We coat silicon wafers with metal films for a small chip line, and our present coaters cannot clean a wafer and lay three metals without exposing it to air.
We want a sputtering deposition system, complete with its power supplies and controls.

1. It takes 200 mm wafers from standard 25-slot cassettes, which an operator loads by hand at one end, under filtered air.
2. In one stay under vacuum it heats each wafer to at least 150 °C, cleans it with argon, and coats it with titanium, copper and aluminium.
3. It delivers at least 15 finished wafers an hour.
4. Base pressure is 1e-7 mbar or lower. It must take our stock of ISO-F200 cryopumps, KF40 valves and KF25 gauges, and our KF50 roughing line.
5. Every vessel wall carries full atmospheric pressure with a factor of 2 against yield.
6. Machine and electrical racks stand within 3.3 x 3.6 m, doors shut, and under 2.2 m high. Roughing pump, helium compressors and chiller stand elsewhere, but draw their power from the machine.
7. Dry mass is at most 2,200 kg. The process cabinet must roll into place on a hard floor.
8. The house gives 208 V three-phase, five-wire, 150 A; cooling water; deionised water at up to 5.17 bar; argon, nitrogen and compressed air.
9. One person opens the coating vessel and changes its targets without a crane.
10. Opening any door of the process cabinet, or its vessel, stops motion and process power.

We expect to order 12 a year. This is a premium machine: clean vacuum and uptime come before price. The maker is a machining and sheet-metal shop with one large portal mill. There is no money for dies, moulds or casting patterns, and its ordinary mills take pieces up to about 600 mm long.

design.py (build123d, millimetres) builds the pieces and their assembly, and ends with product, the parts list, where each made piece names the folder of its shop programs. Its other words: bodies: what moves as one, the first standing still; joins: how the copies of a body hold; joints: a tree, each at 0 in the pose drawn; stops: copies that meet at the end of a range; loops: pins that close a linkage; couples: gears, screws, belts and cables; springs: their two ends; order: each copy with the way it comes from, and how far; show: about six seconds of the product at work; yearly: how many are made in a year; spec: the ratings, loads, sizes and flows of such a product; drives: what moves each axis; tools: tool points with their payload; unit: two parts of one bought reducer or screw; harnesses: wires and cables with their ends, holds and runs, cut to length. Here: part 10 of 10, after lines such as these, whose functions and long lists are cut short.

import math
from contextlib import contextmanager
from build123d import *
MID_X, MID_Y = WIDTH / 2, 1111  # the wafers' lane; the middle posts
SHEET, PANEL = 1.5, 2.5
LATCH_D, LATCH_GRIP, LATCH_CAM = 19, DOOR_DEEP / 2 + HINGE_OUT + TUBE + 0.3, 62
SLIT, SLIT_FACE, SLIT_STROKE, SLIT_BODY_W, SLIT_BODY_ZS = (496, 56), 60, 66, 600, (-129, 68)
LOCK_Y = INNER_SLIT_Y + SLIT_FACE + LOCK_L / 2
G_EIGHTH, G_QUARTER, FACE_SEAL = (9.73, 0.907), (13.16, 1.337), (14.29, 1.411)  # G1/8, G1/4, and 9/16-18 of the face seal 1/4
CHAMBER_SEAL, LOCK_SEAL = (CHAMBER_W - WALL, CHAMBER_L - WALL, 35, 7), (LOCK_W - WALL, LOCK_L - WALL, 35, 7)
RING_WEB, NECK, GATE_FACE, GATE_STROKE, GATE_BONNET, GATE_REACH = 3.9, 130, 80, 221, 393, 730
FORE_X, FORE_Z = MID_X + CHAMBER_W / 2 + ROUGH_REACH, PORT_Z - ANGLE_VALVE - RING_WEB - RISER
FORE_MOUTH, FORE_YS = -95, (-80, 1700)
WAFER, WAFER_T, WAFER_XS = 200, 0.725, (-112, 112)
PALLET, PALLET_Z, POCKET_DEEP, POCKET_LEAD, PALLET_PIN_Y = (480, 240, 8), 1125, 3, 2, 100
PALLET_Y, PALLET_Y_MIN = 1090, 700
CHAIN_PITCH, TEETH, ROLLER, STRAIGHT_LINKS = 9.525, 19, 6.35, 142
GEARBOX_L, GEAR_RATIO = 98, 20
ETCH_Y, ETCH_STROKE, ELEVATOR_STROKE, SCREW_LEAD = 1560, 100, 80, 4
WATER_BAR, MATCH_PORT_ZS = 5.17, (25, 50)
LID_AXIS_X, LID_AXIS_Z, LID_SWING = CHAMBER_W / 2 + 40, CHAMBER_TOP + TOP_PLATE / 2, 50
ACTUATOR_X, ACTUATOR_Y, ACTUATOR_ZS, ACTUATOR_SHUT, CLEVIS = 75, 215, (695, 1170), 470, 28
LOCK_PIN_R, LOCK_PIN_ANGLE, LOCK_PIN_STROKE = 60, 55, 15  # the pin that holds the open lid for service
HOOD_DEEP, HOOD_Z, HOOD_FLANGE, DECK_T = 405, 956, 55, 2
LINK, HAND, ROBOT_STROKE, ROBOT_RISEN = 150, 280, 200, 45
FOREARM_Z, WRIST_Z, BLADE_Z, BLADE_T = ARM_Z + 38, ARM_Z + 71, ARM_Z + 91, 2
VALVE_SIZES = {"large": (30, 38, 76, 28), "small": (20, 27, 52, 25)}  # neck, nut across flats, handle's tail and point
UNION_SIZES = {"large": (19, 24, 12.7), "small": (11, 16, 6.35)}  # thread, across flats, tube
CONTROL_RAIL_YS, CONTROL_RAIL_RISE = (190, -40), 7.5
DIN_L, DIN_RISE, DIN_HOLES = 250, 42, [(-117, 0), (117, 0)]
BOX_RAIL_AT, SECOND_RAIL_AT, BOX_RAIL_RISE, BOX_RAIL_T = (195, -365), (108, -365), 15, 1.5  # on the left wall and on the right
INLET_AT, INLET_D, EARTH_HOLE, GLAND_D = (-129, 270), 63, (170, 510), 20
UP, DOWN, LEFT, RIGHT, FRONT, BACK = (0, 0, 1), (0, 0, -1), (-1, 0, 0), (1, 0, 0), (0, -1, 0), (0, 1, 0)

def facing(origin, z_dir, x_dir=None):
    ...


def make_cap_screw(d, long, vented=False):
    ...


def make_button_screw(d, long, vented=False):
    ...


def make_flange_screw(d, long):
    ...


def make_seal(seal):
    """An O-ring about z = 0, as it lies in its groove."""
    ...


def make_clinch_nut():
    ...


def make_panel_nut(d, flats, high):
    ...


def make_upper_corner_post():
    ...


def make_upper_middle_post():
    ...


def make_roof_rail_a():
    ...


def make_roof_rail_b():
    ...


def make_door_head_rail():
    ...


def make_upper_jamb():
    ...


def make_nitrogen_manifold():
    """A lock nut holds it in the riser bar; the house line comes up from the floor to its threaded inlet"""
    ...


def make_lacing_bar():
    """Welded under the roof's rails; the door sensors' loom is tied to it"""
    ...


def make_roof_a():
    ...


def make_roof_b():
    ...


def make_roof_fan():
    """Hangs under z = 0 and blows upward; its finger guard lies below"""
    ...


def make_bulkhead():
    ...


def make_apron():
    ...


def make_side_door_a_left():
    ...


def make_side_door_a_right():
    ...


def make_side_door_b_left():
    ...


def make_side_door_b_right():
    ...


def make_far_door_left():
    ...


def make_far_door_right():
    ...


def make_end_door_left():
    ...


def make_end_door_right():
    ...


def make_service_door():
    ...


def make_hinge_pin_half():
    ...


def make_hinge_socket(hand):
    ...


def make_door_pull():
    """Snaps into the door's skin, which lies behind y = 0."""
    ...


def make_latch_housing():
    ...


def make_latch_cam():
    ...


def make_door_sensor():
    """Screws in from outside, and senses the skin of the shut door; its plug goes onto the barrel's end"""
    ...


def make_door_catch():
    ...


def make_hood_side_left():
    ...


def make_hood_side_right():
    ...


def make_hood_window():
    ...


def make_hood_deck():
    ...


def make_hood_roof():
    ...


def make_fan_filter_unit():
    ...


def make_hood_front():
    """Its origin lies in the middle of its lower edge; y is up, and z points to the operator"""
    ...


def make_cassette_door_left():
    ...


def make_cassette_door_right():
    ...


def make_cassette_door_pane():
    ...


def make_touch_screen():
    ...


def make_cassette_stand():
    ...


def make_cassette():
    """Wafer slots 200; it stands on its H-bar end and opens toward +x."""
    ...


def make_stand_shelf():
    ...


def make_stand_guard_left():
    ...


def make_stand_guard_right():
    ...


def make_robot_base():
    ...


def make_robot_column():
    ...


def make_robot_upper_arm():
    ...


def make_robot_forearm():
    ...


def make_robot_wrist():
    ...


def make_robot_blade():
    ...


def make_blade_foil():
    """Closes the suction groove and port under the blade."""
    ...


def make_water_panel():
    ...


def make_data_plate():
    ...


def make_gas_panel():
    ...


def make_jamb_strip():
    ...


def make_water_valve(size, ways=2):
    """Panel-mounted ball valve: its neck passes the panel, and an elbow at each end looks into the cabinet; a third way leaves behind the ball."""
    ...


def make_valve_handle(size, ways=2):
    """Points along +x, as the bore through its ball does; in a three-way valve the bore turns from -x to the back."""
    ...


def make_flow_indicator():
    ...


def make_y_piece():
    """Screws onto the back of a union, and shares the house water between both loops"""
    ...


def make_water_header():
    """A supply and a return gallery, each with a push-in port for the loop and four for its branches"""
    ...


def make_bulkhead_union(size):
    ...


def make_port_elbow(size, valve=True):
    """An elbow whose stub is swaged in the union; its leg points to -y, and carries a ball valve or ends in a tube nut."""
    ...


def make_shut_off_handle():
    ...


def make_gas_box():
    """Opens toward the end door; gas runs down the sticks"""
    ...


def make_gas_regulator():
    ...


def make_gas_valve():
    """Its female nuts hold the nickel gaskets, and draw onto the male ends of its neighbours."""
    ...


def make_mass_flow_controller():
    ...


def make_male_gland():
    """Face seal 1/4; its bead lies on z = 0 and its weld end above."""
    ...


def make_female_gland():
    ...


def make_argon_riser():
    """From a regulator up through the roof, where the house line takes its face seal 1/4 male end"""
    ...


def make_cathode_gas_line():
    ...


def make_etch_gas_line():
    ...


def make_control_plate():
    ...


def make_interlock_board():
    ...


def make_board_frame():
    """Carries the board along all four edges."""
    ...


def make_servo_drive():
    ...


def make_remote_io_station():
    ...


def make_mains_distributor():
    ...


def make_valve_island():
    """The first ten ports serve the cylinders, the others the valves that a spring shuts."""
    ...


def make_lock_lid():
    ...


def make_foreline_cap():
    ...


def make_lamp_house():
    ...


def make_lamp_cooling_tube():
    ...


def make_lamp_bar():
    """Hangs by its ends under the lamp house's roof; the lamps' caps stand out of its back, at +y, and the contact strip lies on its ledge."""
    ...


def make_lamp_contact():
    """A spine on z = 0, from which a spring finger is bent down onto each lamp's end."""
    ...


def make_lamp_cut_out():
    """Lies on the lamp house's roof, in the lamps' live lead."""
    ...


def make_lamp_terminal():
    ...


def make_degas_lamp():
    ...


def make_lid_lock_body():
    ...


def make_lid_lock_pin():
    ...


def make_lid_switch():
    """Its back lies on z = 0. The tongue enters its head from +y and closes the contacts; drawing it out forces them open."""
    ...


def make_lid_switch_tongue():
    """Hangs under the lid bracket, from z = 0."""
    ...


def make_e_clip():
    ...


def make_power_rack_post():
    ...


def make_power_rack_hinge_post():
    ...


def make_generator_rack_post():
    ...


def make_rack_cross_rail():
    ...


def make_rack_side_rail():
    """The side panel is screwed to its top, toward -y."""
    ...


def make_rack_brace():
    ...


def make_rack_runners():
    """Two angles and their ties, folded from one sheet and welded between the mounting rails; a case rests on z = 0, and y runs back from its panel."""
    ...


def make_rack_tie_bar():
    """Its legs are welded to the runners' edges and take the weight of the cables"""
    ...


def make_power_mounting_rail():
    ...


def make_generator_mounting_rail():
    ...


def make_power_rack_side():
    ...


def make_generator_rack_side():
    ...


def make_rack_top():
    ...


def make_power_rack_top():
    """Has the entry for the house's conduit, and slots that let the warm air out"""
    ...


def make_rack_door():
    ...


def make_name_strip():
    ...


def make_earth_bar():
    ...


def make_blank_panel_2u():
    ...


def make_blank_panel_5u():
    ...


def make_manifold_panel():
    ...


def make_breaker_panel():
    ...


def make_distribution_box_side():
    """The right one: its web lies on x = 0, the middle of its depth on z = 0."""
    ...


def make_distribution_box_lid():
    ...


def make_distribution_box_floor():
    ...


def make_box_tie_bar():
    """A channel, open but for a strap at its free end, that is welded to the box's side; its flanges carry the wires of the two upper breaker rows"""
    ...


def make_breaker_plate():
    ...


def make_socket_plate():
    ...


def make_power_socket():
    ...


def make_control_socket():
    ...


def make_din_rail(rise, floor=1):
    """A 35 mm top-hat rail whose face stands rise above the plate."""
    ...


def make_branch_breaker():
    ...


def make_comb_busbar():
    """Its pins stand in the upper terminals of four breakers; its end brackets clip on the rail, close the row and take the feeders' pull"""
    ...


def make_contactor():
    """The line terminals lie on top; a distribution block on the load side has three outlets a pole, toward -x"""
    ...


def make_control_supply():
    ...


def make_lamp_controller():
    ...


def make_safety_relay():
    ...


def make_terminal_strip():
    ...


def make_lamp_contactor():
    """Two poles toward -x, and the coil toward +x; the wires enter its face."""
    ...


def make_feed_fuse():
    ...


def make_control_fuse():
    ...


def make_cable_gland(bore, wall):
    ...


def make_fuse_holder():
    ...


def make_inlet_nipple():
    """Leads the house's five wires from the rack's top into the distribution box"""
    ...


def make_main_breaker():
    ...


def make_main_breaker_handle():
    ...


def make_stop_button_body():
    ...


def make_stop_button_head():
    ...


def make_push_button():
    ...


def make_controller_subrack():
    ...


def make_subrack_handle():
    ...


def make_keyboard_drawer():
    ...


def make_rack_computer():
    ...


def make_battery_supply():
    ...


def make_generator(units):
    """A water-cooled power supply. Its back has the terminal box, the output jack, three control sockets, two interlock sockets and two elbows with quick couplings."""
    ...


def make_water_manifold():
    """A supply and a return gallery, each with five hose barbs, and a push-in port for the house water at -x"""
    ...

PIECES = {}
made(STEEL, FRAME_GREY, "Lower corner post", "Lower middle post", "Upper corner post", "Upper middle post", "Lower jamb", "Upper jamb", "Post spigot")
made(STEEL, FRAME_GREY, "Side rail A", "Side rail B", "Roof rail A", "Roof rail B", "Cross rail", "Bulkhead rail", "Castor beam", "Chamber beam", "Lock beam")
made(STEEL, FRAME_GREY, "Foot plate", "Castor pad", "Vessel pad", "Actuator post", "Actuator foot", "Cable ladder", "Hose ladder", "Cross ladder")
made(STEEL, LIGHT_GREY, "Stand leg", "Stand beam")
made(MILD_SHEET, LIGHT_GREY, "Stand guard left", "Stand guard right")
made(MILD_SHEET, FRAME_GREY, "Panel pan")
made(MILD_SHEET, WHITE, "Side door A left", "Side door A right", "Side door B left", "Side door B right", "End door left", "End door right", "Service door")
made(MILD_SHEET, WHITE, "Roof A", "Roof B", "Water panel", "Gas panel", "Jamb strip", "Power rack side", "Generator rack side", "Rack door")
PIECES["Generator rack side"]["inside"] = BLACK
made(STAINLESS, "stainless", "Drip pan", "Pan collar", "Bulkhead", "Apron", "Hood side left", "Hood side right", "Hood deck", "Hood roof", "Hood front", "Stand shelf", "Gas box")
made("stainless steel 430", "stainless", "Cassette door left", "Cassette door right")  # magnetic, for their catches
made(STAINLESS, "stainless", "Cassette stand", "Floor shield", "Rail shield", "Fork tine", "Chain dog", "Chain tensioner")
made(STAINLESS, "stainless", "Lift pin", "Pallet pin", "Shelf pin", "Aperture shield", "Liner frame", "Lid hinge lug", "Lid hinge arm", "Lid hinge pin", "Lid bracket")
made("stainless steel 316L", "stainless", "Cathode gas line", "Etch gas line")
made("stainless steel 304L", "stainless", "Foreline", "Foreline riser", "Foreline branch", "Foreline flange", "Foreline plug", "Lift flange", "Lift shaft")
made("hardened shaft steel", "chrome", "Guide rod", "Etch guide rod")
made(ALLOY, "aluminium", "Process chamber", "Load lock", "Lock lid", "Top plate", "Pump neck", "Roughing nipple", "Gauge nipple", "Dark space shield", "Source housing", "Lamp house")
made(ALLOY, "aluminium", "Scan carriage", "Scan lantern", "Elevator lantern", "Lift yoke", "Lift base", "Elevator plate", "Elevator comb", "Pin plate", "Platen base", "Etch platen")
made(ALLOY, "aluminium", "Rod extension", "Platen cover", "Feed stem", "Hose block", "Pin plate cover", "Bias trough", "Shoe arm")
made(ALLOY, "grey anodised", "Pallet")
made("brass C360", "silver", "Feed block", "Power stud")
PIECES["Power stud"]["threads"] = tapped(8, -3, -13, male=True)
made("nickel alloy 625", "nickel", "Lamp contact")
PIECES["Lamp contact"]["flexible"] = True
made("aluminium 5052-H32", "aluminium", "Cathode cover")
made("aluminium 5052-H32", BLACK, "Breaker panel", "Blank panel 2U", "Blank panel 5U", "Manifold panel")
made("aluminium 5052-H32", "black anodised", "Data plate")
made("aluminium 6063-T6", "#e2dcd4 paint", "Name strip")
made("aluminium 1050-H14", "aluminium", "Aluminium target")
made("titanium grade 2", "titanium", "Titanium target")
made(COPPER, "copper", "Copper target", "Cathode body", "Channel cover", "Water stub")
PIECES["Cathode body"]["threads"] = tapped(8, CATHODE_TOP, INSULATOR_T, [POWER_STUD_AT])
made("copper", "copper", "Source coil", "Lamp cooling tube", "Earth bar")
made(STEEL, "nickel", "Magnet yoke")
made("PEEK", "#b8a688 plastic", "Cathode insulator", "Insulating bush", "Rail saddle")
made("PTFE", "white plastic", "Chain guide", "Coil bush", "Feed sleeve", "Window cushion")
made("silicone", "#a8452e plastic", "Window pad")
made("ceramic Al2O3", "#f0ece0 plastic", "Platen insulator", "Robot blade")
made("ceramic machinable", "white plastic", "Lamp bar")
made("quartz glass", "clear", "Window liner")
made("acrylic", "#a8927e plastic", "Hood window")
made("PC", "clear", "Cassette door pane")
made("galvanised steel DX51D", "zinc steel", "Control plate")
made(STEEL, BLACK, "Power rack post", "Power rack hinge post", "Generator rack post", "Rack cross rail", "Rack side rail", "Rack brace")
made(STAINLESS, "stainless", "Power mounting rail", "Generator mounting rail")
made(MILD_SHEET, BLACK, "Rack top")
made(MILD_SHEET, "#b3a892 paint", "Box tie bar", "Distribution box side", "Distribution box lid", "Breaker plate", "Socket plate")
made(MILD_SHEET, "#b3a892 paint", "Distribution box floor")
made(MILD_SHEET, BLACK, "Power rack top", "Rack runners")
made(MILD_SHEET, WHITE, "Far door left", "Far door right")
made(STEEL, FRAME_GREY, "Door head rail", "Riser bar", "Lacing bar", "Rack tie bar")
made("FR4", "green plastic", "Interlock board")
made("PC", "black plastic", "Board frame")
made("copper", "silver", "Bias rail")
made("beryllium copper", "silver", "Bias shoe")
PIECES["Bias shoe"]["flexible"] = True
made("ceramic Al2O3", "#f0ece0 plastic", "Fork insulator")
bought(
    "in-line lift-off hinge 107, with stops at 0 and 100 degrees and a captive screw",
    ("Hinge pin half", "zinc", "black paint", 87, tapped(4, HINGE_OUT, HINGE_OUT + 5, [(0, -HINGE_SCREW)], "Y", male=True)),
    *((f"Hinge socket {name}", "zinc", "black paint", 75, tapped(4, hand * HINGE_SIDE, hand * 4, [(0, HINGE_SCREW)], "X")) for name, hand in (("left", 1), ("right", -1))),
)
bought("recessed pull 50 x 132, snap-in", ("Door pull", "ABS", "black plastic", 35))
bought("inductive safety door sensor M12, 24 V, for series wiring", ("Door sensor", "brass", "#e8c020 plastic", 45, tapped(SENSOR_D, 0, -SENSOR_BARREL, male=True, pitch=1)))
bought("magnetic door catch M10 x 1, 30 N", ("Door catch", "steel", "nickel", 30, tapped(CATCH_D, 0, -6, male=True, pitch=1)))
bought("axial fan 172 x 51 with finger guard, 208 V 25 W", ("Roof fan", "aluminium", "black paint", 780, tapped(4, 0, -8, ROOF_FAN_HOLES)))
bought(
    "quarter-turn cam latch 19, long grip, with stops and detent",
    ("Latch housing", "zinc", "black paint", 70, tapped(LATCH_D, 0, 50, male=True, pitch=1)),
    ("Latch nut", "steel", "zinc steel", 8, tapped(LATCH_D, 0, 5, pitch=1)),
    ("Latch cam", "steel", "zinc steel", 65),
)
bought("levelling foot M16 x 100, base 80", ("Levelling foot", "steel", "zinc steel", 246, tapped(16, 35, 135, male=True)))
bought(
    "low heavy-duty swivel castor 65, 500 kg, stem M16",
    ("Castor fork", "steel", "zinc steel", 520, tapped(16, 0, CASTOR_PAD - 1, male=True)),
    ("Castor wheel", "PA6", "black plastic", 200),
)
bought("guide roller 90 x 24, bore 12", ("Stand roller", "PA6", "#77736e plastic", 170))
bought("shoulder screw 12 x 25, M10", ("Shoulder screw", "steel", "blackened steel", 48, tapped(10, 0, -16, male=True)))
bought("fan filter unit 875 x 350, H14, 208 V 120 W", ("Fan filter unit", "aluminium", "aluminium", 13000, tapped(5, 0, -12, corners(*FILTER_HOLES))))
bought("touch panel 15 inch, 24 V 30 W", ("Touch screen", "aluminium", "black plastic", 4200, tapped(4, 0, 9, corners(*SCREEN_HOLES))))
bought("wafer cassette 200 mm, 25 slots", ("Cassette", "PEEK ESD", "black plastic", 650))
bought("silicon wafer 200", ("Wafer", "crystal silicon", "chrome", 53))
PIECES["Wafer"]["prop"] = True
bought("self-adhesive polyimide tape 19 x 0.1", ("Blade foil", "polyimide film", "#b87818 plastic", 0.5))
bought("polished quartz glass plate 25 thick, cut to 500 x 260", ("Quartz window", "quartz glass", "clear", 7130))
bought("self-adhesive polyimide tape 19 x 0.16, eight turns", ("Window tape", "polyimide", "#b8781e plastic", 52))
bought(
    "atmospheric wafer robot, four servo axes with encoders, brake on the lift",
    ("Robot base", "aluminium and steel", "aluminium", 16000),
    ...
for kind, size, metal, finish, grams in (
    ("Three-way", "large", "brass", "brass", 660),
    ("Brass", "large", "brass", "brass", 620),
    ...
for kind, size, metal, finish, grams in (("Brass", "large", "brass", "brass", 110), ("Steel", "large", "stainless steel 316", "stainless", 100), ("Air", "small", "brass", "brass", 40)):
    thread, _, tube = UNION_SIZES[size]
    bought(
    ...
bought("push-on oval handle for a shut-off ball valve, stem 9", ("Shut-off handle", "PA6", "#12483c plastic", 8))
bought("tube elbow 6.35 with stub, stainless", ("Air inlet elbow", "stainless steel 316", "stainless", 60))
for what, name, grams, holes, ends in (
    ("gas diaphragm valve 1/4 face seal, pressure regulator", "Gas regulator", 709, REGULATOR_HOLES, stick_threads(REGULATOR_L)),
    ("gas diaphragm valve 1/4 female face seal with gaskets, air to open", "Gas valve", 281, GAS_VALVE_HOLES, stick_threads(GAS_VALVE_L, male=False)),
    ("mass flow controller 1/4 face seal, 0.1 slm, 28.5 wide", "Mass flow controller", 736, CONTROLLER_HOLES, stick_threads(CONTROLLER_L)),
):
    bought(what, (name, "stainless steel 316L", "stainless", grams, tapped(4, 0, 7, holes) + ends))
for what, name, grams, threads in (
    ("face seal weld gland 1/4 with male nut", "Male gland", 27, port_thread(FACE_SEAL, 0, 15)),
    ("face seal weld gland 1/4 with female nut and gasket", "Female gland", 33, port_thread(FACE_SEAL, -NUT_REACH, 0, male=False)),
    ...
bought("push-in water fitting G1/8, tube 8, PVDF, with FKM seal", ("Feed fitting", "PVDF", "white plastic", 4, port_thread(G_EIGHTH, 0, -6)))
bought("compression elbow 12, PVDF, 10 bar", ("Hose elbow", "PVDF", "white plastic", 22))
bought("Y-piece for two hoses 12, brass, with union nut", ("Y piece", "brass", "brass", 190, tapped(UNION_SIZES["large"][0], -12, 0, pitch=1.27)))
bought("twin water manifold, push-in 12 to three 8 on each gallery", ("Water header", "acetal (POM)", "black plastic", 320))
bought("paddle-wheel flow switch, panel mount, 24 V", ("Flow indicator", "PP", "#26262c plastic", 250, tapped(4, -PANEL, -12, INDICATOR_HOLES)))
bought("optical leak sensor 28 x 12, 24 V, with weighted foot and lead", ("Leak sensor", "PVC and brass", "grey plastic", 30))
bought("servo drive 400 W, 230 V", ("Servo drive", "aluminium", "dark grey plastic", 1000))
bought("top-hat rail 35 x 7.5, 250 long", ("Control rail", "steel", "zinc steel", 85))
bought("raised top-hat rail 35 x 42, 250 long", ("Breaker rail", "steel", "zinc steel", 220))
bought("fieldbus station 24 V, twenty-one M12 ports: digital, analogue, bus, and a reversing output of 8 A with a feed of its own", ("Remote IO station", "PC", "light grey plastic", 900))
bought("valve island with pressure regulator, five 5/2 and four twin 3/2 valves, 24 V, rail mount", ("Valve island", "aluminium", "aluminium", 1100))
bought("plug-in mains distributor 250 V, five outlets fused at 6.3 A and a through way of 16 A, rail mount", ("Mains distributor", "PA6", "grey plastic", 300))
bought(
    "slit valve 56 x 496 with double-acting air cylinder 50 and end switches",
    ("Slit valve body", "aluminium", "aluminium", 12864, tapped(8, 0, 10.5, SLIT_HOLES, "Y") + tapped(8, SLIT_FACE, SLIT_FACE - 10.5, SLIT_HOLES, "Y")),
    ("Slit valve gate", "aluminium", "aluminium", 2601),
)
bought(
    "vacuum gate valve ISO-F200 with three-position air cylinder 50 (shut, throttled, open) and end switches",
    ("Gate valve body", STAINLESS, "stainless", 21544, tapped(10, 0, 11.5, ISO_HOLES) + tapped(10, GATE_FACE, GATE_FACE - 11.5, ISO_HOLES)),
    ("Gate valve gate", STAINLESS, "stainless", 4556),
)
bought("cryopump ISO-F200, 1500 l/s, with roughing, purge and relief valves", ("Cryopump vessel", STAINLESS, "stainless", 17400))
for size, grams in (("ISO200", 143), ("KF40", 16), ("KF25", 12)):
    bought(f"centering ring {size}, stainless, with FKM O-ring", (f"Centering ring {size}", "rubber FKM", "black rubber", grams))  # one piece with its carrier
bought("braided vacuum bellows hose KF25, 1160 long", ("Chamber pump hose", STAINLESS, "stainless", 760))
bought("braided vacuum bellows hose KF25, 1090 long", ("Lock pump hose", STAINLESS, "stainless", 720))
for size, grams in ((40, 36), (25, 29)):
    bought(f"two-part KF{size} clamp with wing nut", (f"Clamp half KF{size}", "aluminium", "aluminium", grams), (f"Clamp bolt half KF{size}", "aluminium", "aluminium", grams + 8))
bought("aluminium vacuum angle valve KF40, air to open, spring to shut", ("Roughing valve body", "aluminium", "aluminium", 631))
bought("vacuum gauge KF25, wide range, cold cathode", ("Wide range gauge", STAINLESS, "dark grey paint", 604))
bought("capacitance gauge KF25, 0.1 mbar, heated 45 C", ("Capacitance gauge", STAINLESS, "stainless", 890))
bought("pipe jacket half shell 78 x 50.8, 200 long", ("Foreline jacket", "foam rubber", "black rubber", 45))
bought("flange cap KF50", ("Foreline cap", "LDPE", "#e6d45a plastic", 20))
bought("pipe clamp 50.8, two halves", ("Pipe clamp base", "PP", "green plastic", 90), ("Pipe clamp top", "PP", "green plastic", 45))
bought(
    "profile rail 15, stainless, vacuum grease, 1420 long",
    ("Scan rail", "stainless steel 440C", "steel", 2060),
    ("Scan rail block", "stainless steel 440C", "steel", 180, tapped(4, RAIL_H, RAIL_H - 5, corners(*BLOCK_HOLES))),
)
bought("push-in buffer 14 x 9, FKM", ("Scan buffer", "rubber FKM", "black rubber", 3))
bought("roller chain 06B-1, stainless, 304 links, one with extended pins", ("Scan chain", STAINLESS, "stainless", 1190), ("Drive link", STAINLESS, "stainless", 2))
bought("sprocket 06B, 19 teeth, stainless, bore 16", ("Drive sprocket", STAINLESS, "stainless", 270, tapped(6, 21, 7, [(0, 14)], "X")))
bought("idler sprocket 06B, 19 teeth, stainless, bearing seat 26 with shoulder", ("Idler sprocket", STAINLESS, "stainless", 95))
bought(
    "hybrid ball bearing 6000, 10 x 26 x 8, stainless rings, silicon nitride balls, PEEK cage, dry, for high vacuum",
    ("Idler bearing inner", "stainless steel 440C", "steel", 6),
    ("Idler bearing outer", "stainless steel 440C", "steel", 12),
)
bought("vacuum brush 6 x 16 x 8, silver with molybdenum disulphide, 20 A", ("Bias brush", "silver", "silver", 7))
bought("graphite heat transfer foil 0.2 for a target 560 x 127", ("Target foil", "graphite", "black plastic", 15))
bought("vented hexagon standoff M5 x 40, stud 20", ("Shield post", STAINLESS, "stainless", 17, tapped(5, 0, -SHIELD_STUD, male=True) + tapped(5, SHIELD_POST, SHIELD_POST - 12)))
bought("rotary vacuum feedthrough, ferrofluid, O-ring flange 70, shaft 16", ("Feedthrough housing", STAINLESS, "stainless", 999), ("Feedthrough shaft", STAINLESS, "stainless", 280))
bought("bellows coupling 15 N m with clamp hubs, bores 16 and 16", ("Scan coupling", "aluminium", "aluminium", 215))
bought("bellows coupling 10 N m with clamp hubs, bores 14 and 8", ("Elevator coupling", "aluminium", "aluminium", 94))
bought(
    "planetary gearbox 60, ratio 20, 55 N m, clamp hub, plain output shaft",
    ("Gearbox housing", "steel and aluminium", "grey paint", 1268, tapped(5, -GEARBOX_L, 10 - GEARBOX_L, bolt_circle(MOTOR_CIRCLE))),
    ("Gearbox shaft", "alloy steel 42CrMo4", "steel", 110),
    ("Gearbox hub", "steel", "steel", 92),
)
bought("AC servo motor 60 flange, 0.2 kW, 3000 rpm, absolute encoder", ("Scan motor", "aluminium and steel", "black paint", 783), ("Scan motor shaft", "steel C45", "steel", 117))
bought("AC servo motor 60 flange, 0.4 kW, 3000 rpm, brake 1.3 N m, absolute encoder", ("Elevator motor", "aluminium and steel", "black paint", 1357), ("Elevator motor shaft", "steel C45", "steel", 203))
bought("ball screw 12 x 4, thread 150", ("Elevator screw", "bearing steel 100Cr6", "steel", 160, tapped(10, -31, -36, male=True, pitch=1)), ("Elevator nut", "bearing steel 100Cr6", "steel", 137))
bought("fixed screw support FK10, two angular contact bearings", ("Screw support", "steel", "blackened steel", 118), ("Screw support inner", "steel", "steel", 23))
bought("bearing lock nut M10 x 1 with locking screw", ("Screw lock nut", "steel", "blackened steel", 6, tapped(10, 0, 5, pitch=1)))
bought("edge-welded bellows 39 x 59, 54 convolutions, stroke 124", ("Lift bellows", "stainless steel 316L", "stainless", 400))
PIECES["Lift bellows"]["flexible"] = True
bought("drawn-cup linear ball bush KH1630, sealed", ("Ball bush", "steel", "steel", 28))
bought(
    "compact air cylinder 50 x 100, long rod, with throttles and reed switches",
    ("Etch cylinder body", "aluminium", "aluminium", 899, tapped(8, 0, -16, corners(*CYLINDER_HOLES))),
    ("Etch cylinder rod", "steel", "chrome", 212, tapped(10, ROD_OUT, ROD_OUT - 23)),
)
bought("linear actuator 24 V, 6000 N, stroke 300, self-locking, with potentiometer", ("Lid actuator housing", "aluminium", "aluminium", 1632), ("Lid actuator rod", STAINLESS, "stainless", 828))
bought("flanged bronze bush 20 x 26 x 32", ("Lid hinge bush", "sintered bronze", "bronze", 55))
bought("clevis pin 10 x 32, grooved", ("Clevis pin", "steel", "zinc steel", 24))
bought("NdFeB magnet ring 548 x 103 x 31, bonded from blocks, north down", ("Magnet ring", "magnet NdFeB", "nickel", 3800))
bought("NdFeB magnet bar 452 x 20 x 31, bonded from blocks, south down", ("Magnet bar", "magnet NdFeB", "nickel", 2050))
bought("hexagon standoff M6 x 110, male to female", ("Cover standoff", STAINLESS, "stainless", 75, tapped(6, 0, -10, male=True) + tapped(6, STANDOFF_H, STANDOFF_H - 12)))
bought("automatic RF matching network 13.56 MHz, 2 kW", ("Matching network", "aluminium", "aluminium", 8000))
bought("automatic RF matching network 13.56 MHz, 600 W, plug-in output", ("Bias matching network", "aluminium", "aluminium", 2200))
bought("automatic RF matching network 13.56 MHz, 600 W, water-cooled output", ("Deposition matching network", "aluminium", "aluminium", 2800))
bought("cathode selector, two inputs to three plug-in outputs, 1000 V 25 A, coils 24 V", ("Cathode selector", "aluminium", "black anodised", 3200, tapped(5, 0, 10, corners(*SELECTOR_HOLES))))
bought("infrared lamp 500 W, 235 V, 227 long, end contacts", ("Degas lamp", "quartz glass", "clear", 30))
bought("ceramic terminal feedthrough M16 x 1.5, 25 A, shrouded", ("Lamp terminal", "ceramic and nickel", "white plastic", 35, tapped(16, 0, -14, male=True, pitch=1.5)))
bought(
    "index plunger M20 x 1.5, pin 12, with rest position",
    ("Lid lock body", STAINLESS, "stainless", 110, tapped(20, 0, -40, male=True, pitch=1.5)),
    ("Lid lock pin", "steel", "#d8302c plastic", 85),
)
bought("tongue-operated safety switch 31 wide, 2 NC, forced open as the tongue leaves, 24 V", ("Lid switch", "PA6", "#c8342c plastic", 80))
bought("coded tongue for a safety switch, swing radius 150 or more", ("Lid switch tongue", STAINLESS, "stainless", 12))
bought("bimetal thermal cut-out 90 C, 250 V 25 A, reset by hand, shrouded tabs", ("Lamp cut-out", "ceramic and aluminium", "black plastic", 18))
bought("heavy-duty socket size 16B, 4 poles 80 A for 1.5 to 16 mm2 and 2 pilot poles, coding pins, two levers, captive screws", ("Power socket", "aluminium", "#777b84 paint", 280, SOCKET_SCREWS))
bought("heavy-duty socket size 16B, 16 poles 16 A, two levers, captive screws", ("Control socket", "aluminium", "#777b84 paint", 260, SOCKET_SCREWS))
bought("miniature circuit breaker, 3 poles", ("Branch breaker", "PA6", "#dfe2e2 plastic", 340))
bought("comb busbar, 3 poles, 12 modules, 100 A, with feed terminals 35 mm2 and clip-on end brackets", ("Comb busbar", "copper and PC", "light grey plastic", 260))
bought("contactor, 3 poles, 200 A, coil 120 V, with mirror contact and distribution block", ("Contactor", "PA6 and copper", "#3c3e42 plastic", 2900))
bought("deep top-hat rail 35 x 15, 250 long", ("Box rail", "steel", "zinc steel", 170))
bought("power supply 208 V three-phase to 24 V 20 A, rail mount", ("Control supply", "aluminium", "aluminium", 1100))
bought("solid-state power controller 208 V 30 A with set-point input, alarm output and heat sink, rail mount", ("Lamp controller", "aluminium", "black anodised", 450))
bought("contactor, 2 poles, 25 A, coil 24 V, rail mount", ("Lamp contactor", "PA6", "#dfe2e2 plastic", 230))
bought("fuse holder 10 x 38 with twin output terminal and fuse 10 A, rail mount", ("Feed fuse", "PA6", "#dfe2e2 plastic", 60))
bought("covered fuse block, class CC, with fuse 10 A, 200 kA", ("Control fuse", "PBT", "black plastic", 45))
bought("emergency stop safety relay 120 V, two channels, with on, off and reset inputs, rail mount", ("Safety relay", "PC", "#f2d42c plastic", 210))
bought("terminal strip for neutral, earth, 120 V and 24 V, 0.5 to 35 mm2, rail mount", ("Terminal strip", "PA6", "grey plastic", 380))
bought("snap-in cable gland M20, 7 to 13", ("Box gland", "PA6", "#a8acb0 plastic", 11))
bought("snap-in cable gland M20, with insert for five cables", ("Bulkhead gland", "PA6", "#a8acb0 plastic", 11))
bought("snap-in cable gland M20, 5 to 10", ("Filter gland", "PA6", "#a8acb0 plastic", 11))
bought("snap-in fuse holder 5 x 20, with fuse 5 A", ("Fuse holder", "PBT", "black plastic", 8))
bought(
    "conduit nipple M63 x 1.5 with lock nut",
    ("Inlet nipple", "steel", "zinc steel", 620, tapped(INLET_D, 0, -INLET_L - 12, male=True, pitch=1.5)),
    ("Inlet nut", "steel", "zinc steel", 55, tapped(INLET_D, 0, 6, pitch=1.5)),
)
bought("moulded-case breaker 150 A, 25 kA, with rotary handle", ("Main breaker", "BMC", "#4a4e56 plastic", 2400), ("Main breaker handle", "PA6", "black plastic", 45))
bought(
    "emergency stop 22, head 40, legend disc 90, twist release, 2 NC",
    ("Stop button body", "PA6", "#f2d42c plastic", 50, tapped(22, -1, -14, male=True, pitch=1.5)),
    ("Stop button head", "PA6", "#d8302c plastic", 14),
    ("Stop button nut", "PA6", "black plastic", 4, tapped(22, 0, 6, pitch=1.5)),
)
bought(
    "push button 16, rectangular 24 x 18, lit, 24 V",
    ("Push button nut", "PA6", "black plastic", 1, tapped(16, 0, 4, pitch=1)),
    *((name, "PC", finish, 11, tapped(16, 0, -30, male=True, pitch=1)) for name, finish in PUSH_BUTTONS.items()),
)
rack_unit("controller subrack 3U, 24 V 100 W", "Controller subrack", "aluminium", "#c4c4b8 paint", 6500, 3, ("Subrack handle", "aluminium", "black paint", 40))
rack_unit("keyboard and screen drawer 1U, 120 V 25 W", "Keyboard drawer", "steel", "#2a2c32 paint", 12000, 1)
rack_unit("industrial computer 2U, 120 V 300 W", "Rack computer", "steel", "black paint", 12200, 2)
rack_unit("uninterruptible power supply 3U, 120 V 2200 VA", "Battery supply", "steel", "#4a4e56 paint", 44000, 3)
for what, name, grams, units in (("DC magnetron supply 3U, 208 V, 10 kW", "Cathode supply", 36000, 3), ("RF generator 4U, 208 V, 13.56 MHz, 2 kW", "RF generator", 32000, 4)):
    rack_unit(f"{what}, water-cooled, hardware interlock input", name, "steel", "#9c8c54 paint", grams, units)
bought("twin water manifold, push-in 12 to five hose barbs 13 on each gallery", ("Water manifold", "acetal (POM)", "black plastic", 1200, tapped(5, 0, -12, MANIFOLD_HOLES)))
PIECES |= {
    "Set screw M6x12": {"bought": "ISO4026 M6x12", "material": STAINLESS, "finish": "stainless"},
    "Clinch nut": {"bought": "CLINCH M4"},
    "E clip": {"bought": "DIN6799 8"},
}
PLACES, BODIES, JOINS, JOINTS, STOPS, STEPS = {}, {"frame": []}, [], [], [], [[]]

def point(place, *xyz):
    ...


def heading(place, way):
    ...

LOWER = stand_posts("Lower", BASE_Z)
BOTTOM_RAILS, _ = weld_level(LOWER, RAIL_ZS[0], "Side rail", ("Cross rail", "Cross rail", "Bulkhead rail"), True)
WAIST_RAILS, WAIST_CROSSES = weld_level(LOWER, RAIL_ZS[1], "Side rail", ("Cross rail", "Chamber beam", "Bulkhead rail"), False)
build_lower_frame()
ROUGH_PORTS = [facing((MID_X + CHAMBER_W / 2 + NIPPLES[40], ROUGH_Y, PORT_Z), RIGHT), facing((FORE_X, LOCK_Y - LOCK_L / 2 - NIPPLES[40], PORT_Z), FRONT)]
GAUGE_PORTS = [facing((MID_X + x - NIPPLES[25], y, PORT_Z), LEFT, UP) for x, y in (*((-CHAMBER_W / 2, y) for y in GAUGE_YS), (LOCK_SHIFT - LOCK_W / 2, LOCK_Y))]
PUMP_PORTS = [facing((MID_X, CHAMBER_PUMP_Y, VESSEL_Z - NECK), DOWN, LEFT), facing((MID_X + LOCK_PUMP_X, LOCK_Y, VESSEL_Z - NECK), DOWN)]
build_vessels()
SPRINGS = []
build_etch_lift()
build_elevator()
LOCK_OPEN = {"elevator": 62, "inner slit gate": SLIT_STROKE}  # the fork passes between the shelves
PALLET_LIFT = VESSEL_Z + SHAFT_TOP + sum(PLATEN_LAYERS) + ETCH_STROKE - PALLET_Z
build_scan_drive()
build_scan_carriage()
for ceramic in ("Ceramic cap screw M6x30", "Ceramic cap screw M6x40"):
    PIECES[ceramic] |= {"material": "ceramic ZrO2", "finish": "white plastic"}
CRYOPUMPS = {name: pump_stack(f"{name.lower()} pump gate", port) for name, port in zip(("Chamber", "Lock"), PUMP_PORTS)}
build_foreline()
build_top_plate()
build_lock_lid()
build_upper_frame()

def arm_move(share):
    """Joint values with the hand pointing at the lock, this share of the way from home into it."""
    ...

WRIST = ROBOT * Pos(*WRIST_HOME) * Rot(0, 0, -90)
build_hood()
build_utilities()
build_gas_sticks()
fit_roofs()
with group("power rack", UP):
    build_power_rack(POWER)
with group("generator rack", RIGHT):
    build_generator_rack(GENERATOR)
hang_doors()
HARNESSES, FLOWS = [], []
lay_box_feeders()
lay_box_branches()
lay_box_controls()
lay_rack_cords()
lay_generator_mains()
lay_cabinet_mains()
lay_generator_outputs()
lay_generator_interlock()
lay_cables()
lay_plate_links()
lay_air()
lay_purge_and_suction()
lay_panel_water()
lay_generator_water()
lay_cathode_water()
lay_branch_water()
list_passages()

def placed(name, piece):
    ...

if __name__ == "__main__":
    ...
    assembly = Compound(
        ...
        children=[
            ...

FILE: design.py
            *placed("E clip", make_e_clip()),  # E clip
            *placed("Lid lock body", make_lid_lock_body()),  # Lid lock body
            *placed("Lid lock pin", make_lid_lock_pin()),  # Lid lock pin
            *placed("Lid switch", make_lid_switch()),  # Lid switch
            *placed("Lid switch tongue", make_lid_switch_tongue()),  # Lid switch tongue
            *placed("Lock seal", make_seal(LOCK_SEAL)),  # Lock seal
            *placed("Lock lid", make_lock_lid()),  # Lock lid
            *placed("Lamp bar", make_lamp_bar()),  # Lamp bar
            *placed("Degas lamp", make_degas_lamp()),  # Degas lamp
            *placed("Lamp contact", make_lamp_contact()),  # Lamp contact
            *placed("Lamp house", make_lamp_house()),  # Lamp house
            *placed("Lamp terminal", make_lamp_terminal()),  # Lamp terminal
            *placed("Lamp cut-out", make_lamp_cut_out()),  # Lamp cut-out
            *placed("Lamp cooling tube", make_lamp_cooling_tube()),  # Lamp cooling tube
            *placed("Upper corner post", make_upper_corner_post()),  # Upper corner post
            *placed("Upper middle post", make_upper_middle_post()),  # Upper middle post
            *placed("Door head rail", make_door_head_rail()),  # Door head rail
            *placed("Roof rail A", make_roof_rail_a()),  # Roof rail A
            *placed("Roof rail B", make_roof_rail_b()),  # Roof rail B
            *placed("Lacing bar", make_lacing_bar()),  # Lacing bar
            *placed("Upper jamb", make_upper_jamb()),  # Upper jamb
            *placed("Bulkhead", make_bulkhead()),  # Bulkhead
            *placed("Bulkhead gland", make_cable_gland(13, SHEET)),  # Bulkhead gland
            *placed("Filter gland", make_cable_gland(6.3, SHEET)),  # Filter gland
            *placed("Apron", make_apron()),  # Apron
            *placed("Control plate", make_control_plate()),  # Control plate
            *placed("Servo drive", make_servo_drive()),  # Servo drive
            *placed("Control rail", make_din_rail(CONTROL_RAIL_RISE)),  # Control rail
            *placed("Valve island", make_valve_island()),  # Valve island
            *placed("Remote IO station", make_remote_io_station()),  # Remote IO station
            *placed("Mains distributor", make_mains_distributor()),  # Mains distributor
            *placed("Board frame", make_board_frame()),  # Board frame
            *placed("Interlock board", make_interlock_board()),  # Interlock board
            *placed("Door sensor", make_door_sensor()),  # Door sensor
            *placed("Stand shelf", make_stand_shelf()),  # Stand shelf
            *placed("Robot base", make_robot_base()),  # Robot base
            *placed("Robot column", make_robot_column()),  # Robot column
            *placed("Hood deck", make_hood_deck()),  # Hood deck
            *placed("Cassette stand", make_cassette_stand()),  # Cassette stand
            *placed("Hood side left", make_hood_side_left()),  # Hood side left
            *placed("Hood roof", make_hood_roof()),  # Hood roof
            *placed("Hood side right", make_hood_side_right()),  # Hood side right
            *placed("Clinch nut", make_clinch_nut()),  # Clinch nut
            *placed("Fan filter unit", make_fan_filter_unit()),  # Fan filter unit
            *placed("Stand guard left", make_stand_guard_left()),  # Stand guard left
            *placed("Stand guard right", make_stand_guard_right()),  # Stand guard right
            *placed("Hood window", make_hood_window()),  # Hood window
            *placed("Robot upper arm", make_robot_upper_arm()),  # Robot upper arm
            *placed("Robot forearm", make_robot_forearm()),  # Robot forearm
            *placed("Robot wrist", make_robot_wrist()),  # Robot wrist
            *placed("Robot blade", make_robot_blade()),  # Robot blade
            *placed("Blade foil", make_blade_foil()),  # Blade foil
            *placed("Cassette", make_cassette()),  # Cassette
            *placed("Hood front", make_hood_front()),  # Hood front
            *placed("Touch screen", make_touch_screen()),  # Touch screen
            *placed("Stop button body", make_stop_button_body()),  # Stop button body
            *placed("Stop button head", make_stop_button_head()),  # Stop button head
            *placed("Stop button nut", make_panel_nut(22, 27, 6)),  # Stop button nut
            *placed("Door catch", make_door_catch()),  # Door catch
            *placed("Jamb strip", make_jamb_strip()),  # Jamb strip
            *placed("Water header", make_water_header()),  # Water header
            *placed("Nitrogen manifold", make_nitrogen_manifold()),  # Nitrogen manifold

            *placed("Manifold nut", make_panel_nut(G_QUARTER[0], 19, 5)),  # Manifold nut
            *placed("Water panel", make_water_panel()),  # Water panel
            *placed("Data plate", make_data_plate()),  # Data plate
            *placed("Three-way water valve", make_water_valve("large", 3)),  # Three-way water valve
            *placed("Three-way valve handle", make_valve_handle("large", 3)),  # Three-way valve handle
            *placed("Brass water valve", make_water_valve("large")),  # Brass water valve
            *placed("Brass valve nut", make_panel_nut(*VALVE_SIZES["large"][:2], 6)),  # Brass valve nut
            *placed("Brass valve handle", make_valve_handle("large")),  # Brass valve handle
            *placed("Steel water valve", make_water_valve("large")),  # Steel water valve
            *placed("Steel valve nut", make_panel_nut(*VALVE_SIZES["large"][:2], 6)),  # Steel valve nut
            *placed("Steel valve handle", make_valve_handle("large")),  # Steel valve handle
            *placed("Branch water valve", make_water_valve("small")),  # Branch water valve
            *placed("Branch valve nut", make_panel_nut(*VALVE_SIZES["small"][:2], 6)),  # Branch valve nut
            *placed("Branch valve handle", make_valve_handle("small")),  # Branch valve handle
            *placed("Flow indicator", make_flow_indicator()),  # Flow indicator
            *placed("Brass union", make_bulkhead_union("large")),  # Brass union
            *placed("Brass union nut", make_panel_nut(*UNION_SIZES["large"][:2], 5)),  # Brass union nut
            *placed("Y piece", make_y_piece()),  # Y piece
            *placed("Brass shut-off valve", make_port_elbow("large")),  # Brass shut-off valve
            *placed("Shut-off handle", make_shut_off_handle()),  # Shut-off handle
            *placed("Air union", make_bulkhead_union("small")),  # Air union
            *placed("Air union nut", make_panel_nut(*UNION_SIZES["small"][:2], 5)),  # Air union nut
            *placed("Air inlet elbow", make_port_elbow("small", valve=False)),  # Air inlet elbow
            *placed("Air shut-off valve", make_port_elbow("small")),  # Air shut-off valve
            *placed("Steel union", make_bulkhead_union("large")),  # Steel union
            *placed("Steel union nut", make_panel_nut(*UNION_SIZES["large"][:2], 5)),  # Steel union nut
            *placed("Steel shut-off valve", make_port_elbow("large")),  # Steel shut-off valve
            *placed("Gas box", make_gas_box()),  # Gas box
            *placed("Gas panel", make_gas_panel()),  # Gas panel
            *placed("Etch gas line", make_etch_gas_line()),  # Etch gas line
            *placed("Male gland", make_male_gland()),  # Male gland
            *placed("Female gland", make_female_gland()),  # Female gland
            *placed("Gas valve", make_gas_valve()),  # Gas valve
            *placed("Mass flow controller", make_mass_flow_controller()),  # Mass flow controller
            *placed("Gas regulator", make_gas_regulator()),  # Gas regulator
            *placed("Cathode gas line", make_cathode_gas_line()),  # Cathode gas line
            *placed("Argon riser", make_argon_riser()),  # Argon riser
            *placed("Roof A", make_roof_a()),  # Roof A
            *placed("Roof B", make_roof_b()),  # Roof B
            *placed("Roof fan", make_roof_fan()),  # Roof fan
            *placed("Power rack post", make_power_rack_post()),  # Power rack post
            *placed("Power rack hinge post", make_power_rack_hinge_post()),  # Power rack hinge post
            *placed("Rack cross rail", make_rack_cross_rail()),  # Rack cross rail
            *placed("Rack side rail", make_rack_side_rail()),  # Rack side rail
            *placed("Rack brace", make_rack_brace()),  # Rack brace
            *placed("Power mounting rail", make_power_mounting_rail()),  # Power mounting rail
            *placed("Rack runners", make_rack_runners()),  # Rack runners
            *placed("Rack tie bar", make_rack_tie_bar()),  # Rack tie bar
            *placed("Power rack top", make_power_rack_top()),  # Power rack top
            *placed("Earth bar", make_earth_bar()),  # Earth bar
            *placed("Power rack side", make_power_rack_side()),  # Power rack side
            *placed("Blank panel 5U", make_blank_panel_5u()),  # Blank panel 5U
            *placed("Battery supply", make_battery_supply()),  # Battery supply
            *placed("Keyboard drawer", make_keyboard_drawer()),  # Keyboard drawer
            *placed("Blank panel 2U", make_blank_panel_2u()),  # Blank panel 2U
            *placed("Rack computer", make_rack_computer()),  # Rack computer
            *placed("Controller subrack", make_controller_subrack()),  # Controller subrack
            *placed("Subrack handle", make_subrack_handle()),  # Subrack handle
            *placed("Breaker plate", make_breaker_plate()),  # Breaker plate
            *placed("Distribution box side", make_distribution_box_side()),  # Distribution box side
            *placed("Box tie bar", make_box_tie_bar()),  # Box tie bar
            *placed("Distribution box floor", make_distribution_box_floor()),  # Distribution box floor
            *placed("Distribution box lid", make_distribution_box_lid()),  # Distribution box lid
            *placed("Breaker rail", make_din_rail(DIN_RISE)),  # Breaker rail
            *placed("Branch breaker", make_branch_breaker()),  # Branch breaker
            *placed("Comb busbar", make_comb_busbar()),  # Comb busbar
            *placed("Main breaker", make_main_breaker()),  # Main breaker
            *placed("Main breaker handle", make_main_breaker_handle()),  # Main breaker handle
            *placed("Contactor", make_contactor()),  # Contactor
            *placed("Box rail", make_din_rail(BOX_RAIL_RISE, BOX_RAIL_T)),  # Box rail
            *placed("Control supply", make_control_supply()),  # Control supply
            *placed("Lamp controller", make_lamp_controller()),  # Lamp controller
            *placed("Safety relay", make_safety_relay()),  # Safety relay
            *placed("Terminal strip", make_terminal_strip()),  # Terminal strip
            *placed("Lamp contactor", make_lamp_contactor()),  # Lamp contactor
            *placed("Feed fuse", make_feed_fuse()),  # Feed fuse
            *placed("Control fuse", make_control_fuse()),  # Control fuse
            *placed("Breaker panel", make_breaker_panel()),  # Breaker panel
            *placed("On button", make_push_button()),  # On button
            *placed("Off button", make_push_button()),  # Off button
            *placed("Reset button", make_push_button()),  # Reset button
            *placed("Push button nut", make_panel_nut(16, 19, 4)),  # Push button nut
            *placed("Inlet nipple", make_inlet_nipple()),  # Inlet nipple
            *placed("Inlet nut", make_panel_nut(INLET_D, 70, 6)),  # Inlet nut
            *placed("Box gland", make_cable_gland(8.5, DECK_T)),  # Box gland
            *placed("Socket plate", make_socket_plate()),  # Socket plate
            *placed("Power socket", make_power_socket()),  # Power socket
            *placed("Control socket", make_control_socket()),  # Control socket
            *placed("Fuse holder", make_fuse_holder()),  # Fuse holder
            *placed("Name strip", make_name_strip()),  # Name strip
            *placed("Generator rack post", make_generator_rack_post()),  # Generator rack post
            *placed("Generator mounting rail", make_generator_mounting_rail()),  # Generator mounting rail
            *placed("Rack top", make_rack_top()),  # Rack top
            *placed("Generator rack side", make_generator_rack_side()),  # Generator rack side
            *placed("RF generator", make_generator(4)),  # RF generator
            *placed("Cathode supply", make_generator(3)),  # Cathode supply
            *placed("Manifold panel", make_manifold_panel()),  # Manifold panel
            *placed("Water manifold", make_water_manifold()),  # Water manifold
            *placed("Hinge pin half", make_hinge_pin_half()),  # Hinge pin half
            *placed("Side door A right", make_side_door_a_right()),  # Side door A right
            *placed("Hinge socket right", make_hinge_socket(-1)),  # Hinge socket right
            *placed("Door pull", make_door_pull()),  # Door pull
            *placed("Latch housing", make_latch_housing()),  # Latch housing
            *placed("Latch nut", make_panel_nut(LATCH_D, 24, 5)),  # Latch nut
            *placed("Latch cam", make_latch_cam()),  # Latch cam
            *placed("Side door A left", make_side_door_a_left()),  # Side door A left
            *placed("Hinge socket left", make_hinge_socket(1)),  # Hinge socket left
            *placed("Side door B right", make_side_door_b_right()),  # Side door B right
            *placed("Side door B left", make_side_door_b_left()),  # Side door B left
            *placed("Far door left", make_far_door_left()),  # Far door left
            *placed("Far door right", make_far_door_right()),  # Far door right
            *placed("Service door", make_service_door()),  # Service door
            *placed("End door right", make_end_door_right()),  # End door right
            *placed("End door left", make_end_door_left()),  # End door left
            *placed("Cassette door left", make_cassette_door_left()),  # Cassette door left
            *placed("Cassette door pane", make_cassette_door_pane()),  # Cassette door pane
            *placed("Cassette door right", make_cassette_door_right()),  # Cassette door right
            *placed("Foreline cap", make_foreline_cap()),  # Foreline cap
            *placed("Rack door", make_rack_door()),  # Rack door
            *placed("Cap screw M4x12", make_cap_screw(4, 12)),  # Cap screw M4x12
            *placed("Cap screw M4x25", make_cap_screw(4, 25)),  # Cap screw M4x25
            *placed("Cap screw M4x40", make_cap_screw(4, 40)),  # Cap screw M4x40
            *placed("Cap screw M5x16", make_cap_screw(5, 16)),  # Cap screw M5x16
            *placed("Cap screw M5x20", make_cap_screw(5, 20)),  # Cap screw M5x20
            *placed("Cap screw M5x35", make_cap_screw(5, 35)),  # Cap screw M5x35
            *placed("Cap screw M6x20", make_cap_screw(6, 20)),  # Cap screw M6x20
            *placed("Cap screw M6x25", make_cap_screw(6, 25)),  # Cap screw M6x25
            *placed("Cap screw M6x45", make_cap_screw(6, 45)),  # Cap screw M6x45
            *placed("Cap screw M6x90", make_cap_screw(6, 90)),  # Cap screw M6x90
            *placed("Cap screw M8x20", make_cap_screw(8, 20)),  # Cap screw M8x20
            *placed("Cap screw M8x30", make_cap_screw(8, 30)),  # Cap screw M8x30
            *placed("Cap screw M10x30", make_cap_screw(10, 30)),  # Cap screw M10x30
            *placed("Cap screw M10x110", make_cap_screw(10, 110)),  # Cap screw M10x110
            *placed("Cap screw M12x45", make_cap_screw(12, 45)),  # Cap screw M12x45
            *placed("Button screw M3x8", make_button_screw(3, 8)),  # Button screw M3x8
            *placed("Button screw M4x6", make_button_screw(4, 6)),  # Button screw M4x6
            *placed("Button screw M4x8", make_button_screw(4, 8)),  # Button screw M4x8
            *placed("Button screw M5x10", make_button_screw(5, 10)),  # Button screw M5x10
            *placed("Button screw M6x10", make_button_screw(6, 10)),  # Button screw M6x10
            *placed("Vented cap screw M4x16", make_cap_screw(4, 16, vented=True)),  # Vented cap screw M4x16
            *placed("Vented cap screw M4x20", make_cap_screw(4, 20, vented=True)),  # Vented cap screw M4x20
            *placed("Vented cap screw M5x20", make_cap_screw(5, 20, vented=True)),  # Vented cap screw M5x20
            *placed("Vented cap screw M8x40", make_cap_screw(8, 40, vented=True)),  # Vented cap screw M8x40
            *placed("Vented button screw M4x8", make_button_screw(4, 8, vented=True)),  # Vented button screw M4x8
            *placed("Vented button screw M5x10", make_button_screw(5, 10, vented=True)),  # Vented button screw M5x10
            *placed("Ceramic cap screw M6x30", make_cap_screw(6, 30)),  # Ceramic cap screw M6x30
            *placed("Ceramic cap screw M6x40", make_cap_screw(6, 40)),  # Ceramic cap screw M6x40
            *placed("Flange screw M6x45", make_flange_screw(6, 45)),  # Flange screw M6x45
        ]
    )


def drive(name, fixed, moving, rated, peak, speed, brake=False):
    return {"joint": name, "by": [fixed, moving], "rated": rated, "peak": peak, "speed": speed, "brake": brake}


def move(seconds, *poses):
    return {"move": {name: value for pose in poses for name, value in pose.items()}, "seconds": seconds}


def mate(copy, name, face):
    return [copy, name, point(face, 0, 0, 0), heading(face, UP)]


SPROCKET_TURN = TEETH * CHAIN_PITCH
SHOW_DOORS = [f"side door {k}" for k in range(1, 5)]

product = {
    "name": "In-line wafer sputtering deposition system",
    "yearly": 12,
    "pieces": PIECES,
    "bodies": BODIES,
    "joins": JOINS,
    "joints": JOINTS,
    "stops": STOPS,
    "loops": [{"between": ["lid actuator rod", "top plate"], "at": [MID_X + ACTUATOR_X, ACTUATOR_Y, ACTUATOR_ZS[1]], "axis": BACK}],
    "couples": [
        {"follows": "scan sprocket", "drive": "scan", "ratio": 360 / SPROCKET_TURN, "between": ["Drive sprocket-1", "Chain dog-1"], "belt": "Scan chain-1"},
        {"follows": "scan idler", "drive": "scan sprocket", "between": ["Idler sprocket-1", "Drive sprocket-1"], "belt": "Scan chain-1"},
        {"follows": "scan motor", "drive": "scan sprocket", "ratio": GEAR_RATIO, "between": ["Gearbox hub-1", "Gearbox shaft-1"], "unit": True},
        {"follows": "elevator screw", "drive": "elevator", "ratio": -360 / SCREW_LEAD, "between": ["Elevator screw-1", "Elevator nut-1"], "unit": True},
    ],
    "springs": SPRINGS,
    "drives": [
        drive("scan", "Scan motor-1", "Scan motor shaft-1", 410, 1200, 450),
        drive("elevator", "Elevator motor-1", "Elevator motor shaft-1", 1700, 3500, 50, brake=True),
        drive("etch lift", "Etch cylinder body-1", "Etch cylinder rod-1", 1100, 1170, 50),
        drive("inner slit gate", "Slit valve body-1", "Slit valve gate-1", 1100, 1170, 66),
        drive("outer slit gate", "Slit valve body-2", "Slit valve gate-2", 1100, 1170, 66),
        drive("chamber pump gate", "Gate valve body-1", "Gate valve gate-1", 1100, 1170, 75),
        drive("lock pump gate", "Gate valve body-2", "Gate valve gate-2", 1100, 1170, 75),
        drive("top plate", "Lid actuator housing-1", "Lid actuator rod-1", 1560, 1900, 1, brake=True),
        drive("robot lift", "Robot base-1", "Robot column-1", 300, 600, 200, brake=True),
        drive("robot shoulder", "Robot column-1", "Robot upper arm-1", 15, 35, 240),
        drive("robot elbow", "Robot upper arm-1", "Robot forearm-1", 8, 20, 300),
        drive("robot wrist", "Robot forearm-1", "Robot wrist-1", 3, 8, 360),
    ],
    "tools": [
        {"on": "Fork tine-1", "at": [MID_X, PALLET_Y, PALLET_Z], "payload_kg": 3},
        {"on": "Elevator plate-1", "at": [MID_X, LOCK_Y, PALLET_Z], "payload_kg": 6},
        {"on": "Etch platen-1", "at": [MID_X, ETCH_Y, PALLET_Z], "payload_kg": 3},
        {"on": "Robot blade-1", "at": point(WRIST, HAND, 0, BLADE_Z), "payload_kg": 0.1},
    ],
    # Supplies, and in brackets the harness that reaches each load
    # 208 V three-phase, 150 A, from the house: main breaker, contactor, three rows of breakers, sockets (House feeders, Main links, row feeders, branches).
    #   35 A each: two cathode supplies (Cathode supply conduit). Their 1000 V, 15 A reach the three cathodes through the selector (Output conduit).
    #   12 A each: three RF generators (RF generator conduit), for the source's coil, the etch platen and the bias rail (Output conduit).
    #   12 A: lamp contactor, lamp controller and thermal cut-out, to the six degas lamps of 500 W (Cabinet conduit, Power cables, Lamp cut-out link).
    #   13 A: mains distributor (Cabinet conduit), for both servo drives (their supplies), and the robot, filter fan and roof fan (Power cables).
    #   20 A each and 10 A: roughing pump, two helium compressors and chiller, which stand apart; their lines end at the sockets.
    #     A compressor's own cable drives its cryopump's cold head, roughing valve and purge valve.
    # 120 V, 16 A, from one line and the neutral: battery supply, for the computer and the keyboard drawer (their cords).
    # 120 V, 0.5 A, from a current-limiting fuse beside the contactor: safety relay and contactor coil (Control tap, Control voltage, Button loom).
    #   Both stop buttons lie in series in the relay's two channels (Button loom, Cabinet conduit, Signal cables); either drops the contactor.
    # 24 V, 20 A, from the control supply: subrack, fused at 5 A (Subrack cord), and interlock board, fused at 10 A (Control socket loom, Cabinet conduit).
    #   Subrack: sets the lamp controller by the degas thermocouple (Lamp set point).
    #   Board: eleven door sensors and the vacuum set point (Signal cables), lid switch and three flow switches (their cables) free the
    #     servo drives (Drive enable), robot (Signal cables), lamp contactor (Cabinet conduit), DC and RF (Interlock conduit, interlock links).
    #     It feeds the touch screen and the remote station, and the station's output to the lid actuator through a relay that the door sensors alone hold in.
    #   Remote station: three gauges, thermocouple and robot's bus (Signal cables), end switches of four gates and the etch lift (Cylinder air, Pilot air),
    #     two flow controllers (Pilot air), two leak sensors, the lid actuator, 5 A, the valve island and the drives' bus (their cables).
    # Servo drives: elevator motor, 2.8 A, with brake (Power cables) and encoder (Signal cables); scan motor, 1.6 A, and encoder (their cables).
    # Air, 6 bar, from the valve island: two slit gates, two pump gates, the chamber gate's throttle stop, etch lift, two roughing valves, vent valve, four gas valves (Cylinder air, Pilot air).
    "harnesses": HARNESSES,
    "order": STEPS[0],

    "show": [
        move(0.2, {f"{name} latch": 90 for name in SHOW_DOORS}),
        move(0.8, dict.fromkeys(SHOW_DOORS, 80), {"outer slit gate": SLIT_STROKE}),
        *(move(0.12, arm_move(share / 4)) for share in (1, 2, 3, 4, 3, 2, 1, 0)),
        move(0.8, {"outer slit gate": 0, "top plate": LID_SWING, "chamber pump gate": GATE_STROKE, "lock pump gate": GATE_STROKE}),
        move(0.5, {"scan": ETCH_Y - PALLET_Y, "lid lock": LOCK_PIN_STROKE}),
        move(0.15, {"etch lift": ETCH_STROKE - PALLET_LIFT}),
        move(0.3, {"etch lift": ETCH_STROKE, "pallet": PALLET_LIFT}),
        move(0.3, {"etch lift": ETCH_STROKE - PALLET_LIFT, "pallet": 0}),
        move(0.15, {"etch lift": 0}),
        move(1, {"scan": PALLET_Y_MIN - PALLET_Y}, LOCK_OPEN),
        move(1.2, {"scan": LOCK_Y - PALLET_Y}),
        move(0.3, {"elevator": ELEVATOR_STROKE, "pallet": 10}),
    ],
    "spec": {
        "grams": 1900000,
        "volts": 208,
        "watts": 45000,
        "wafer": WAFER,
        "vacuum": ["Process chamber-1", "Top plate-1", "Load lock-1", "Lock lid-1"],
        "mbar": 1e-7,
        "meets": ["Ar plasma"],
        "range_c": [20, 200],
        "bar": WATER_BAR,
        "mates": [
            *(mate(f"Pump neck-{k}", "ISO-F200 flange", port) for k, port in enumerate(PUMP_PORTS, 1)),
            *(mate(f"Roughing nipple-{k}", "KF40 flange", port) for k, port in enumerate(ROUGH_PORTS, 1)),
            *(mate(f"Gauge nipple-{k}", "KF25 flange", port) for k, port in enumerate(GAUGE_PORTS, 1)),
            mate("Foreline flange-1", "KF50 flange", facing((FORE_X, FORE_MOUTH, FORE_Z), FRONT)),
            *(mate("Pallet-2", "wafer pocket 200", Pos(MID_X + x, PALLET_Y, PALLET_Z + PALLET[2] - POCKET_DEEP)) for x in WAFER_XS),
        ],
        "flows": FLOWS,
    },
}
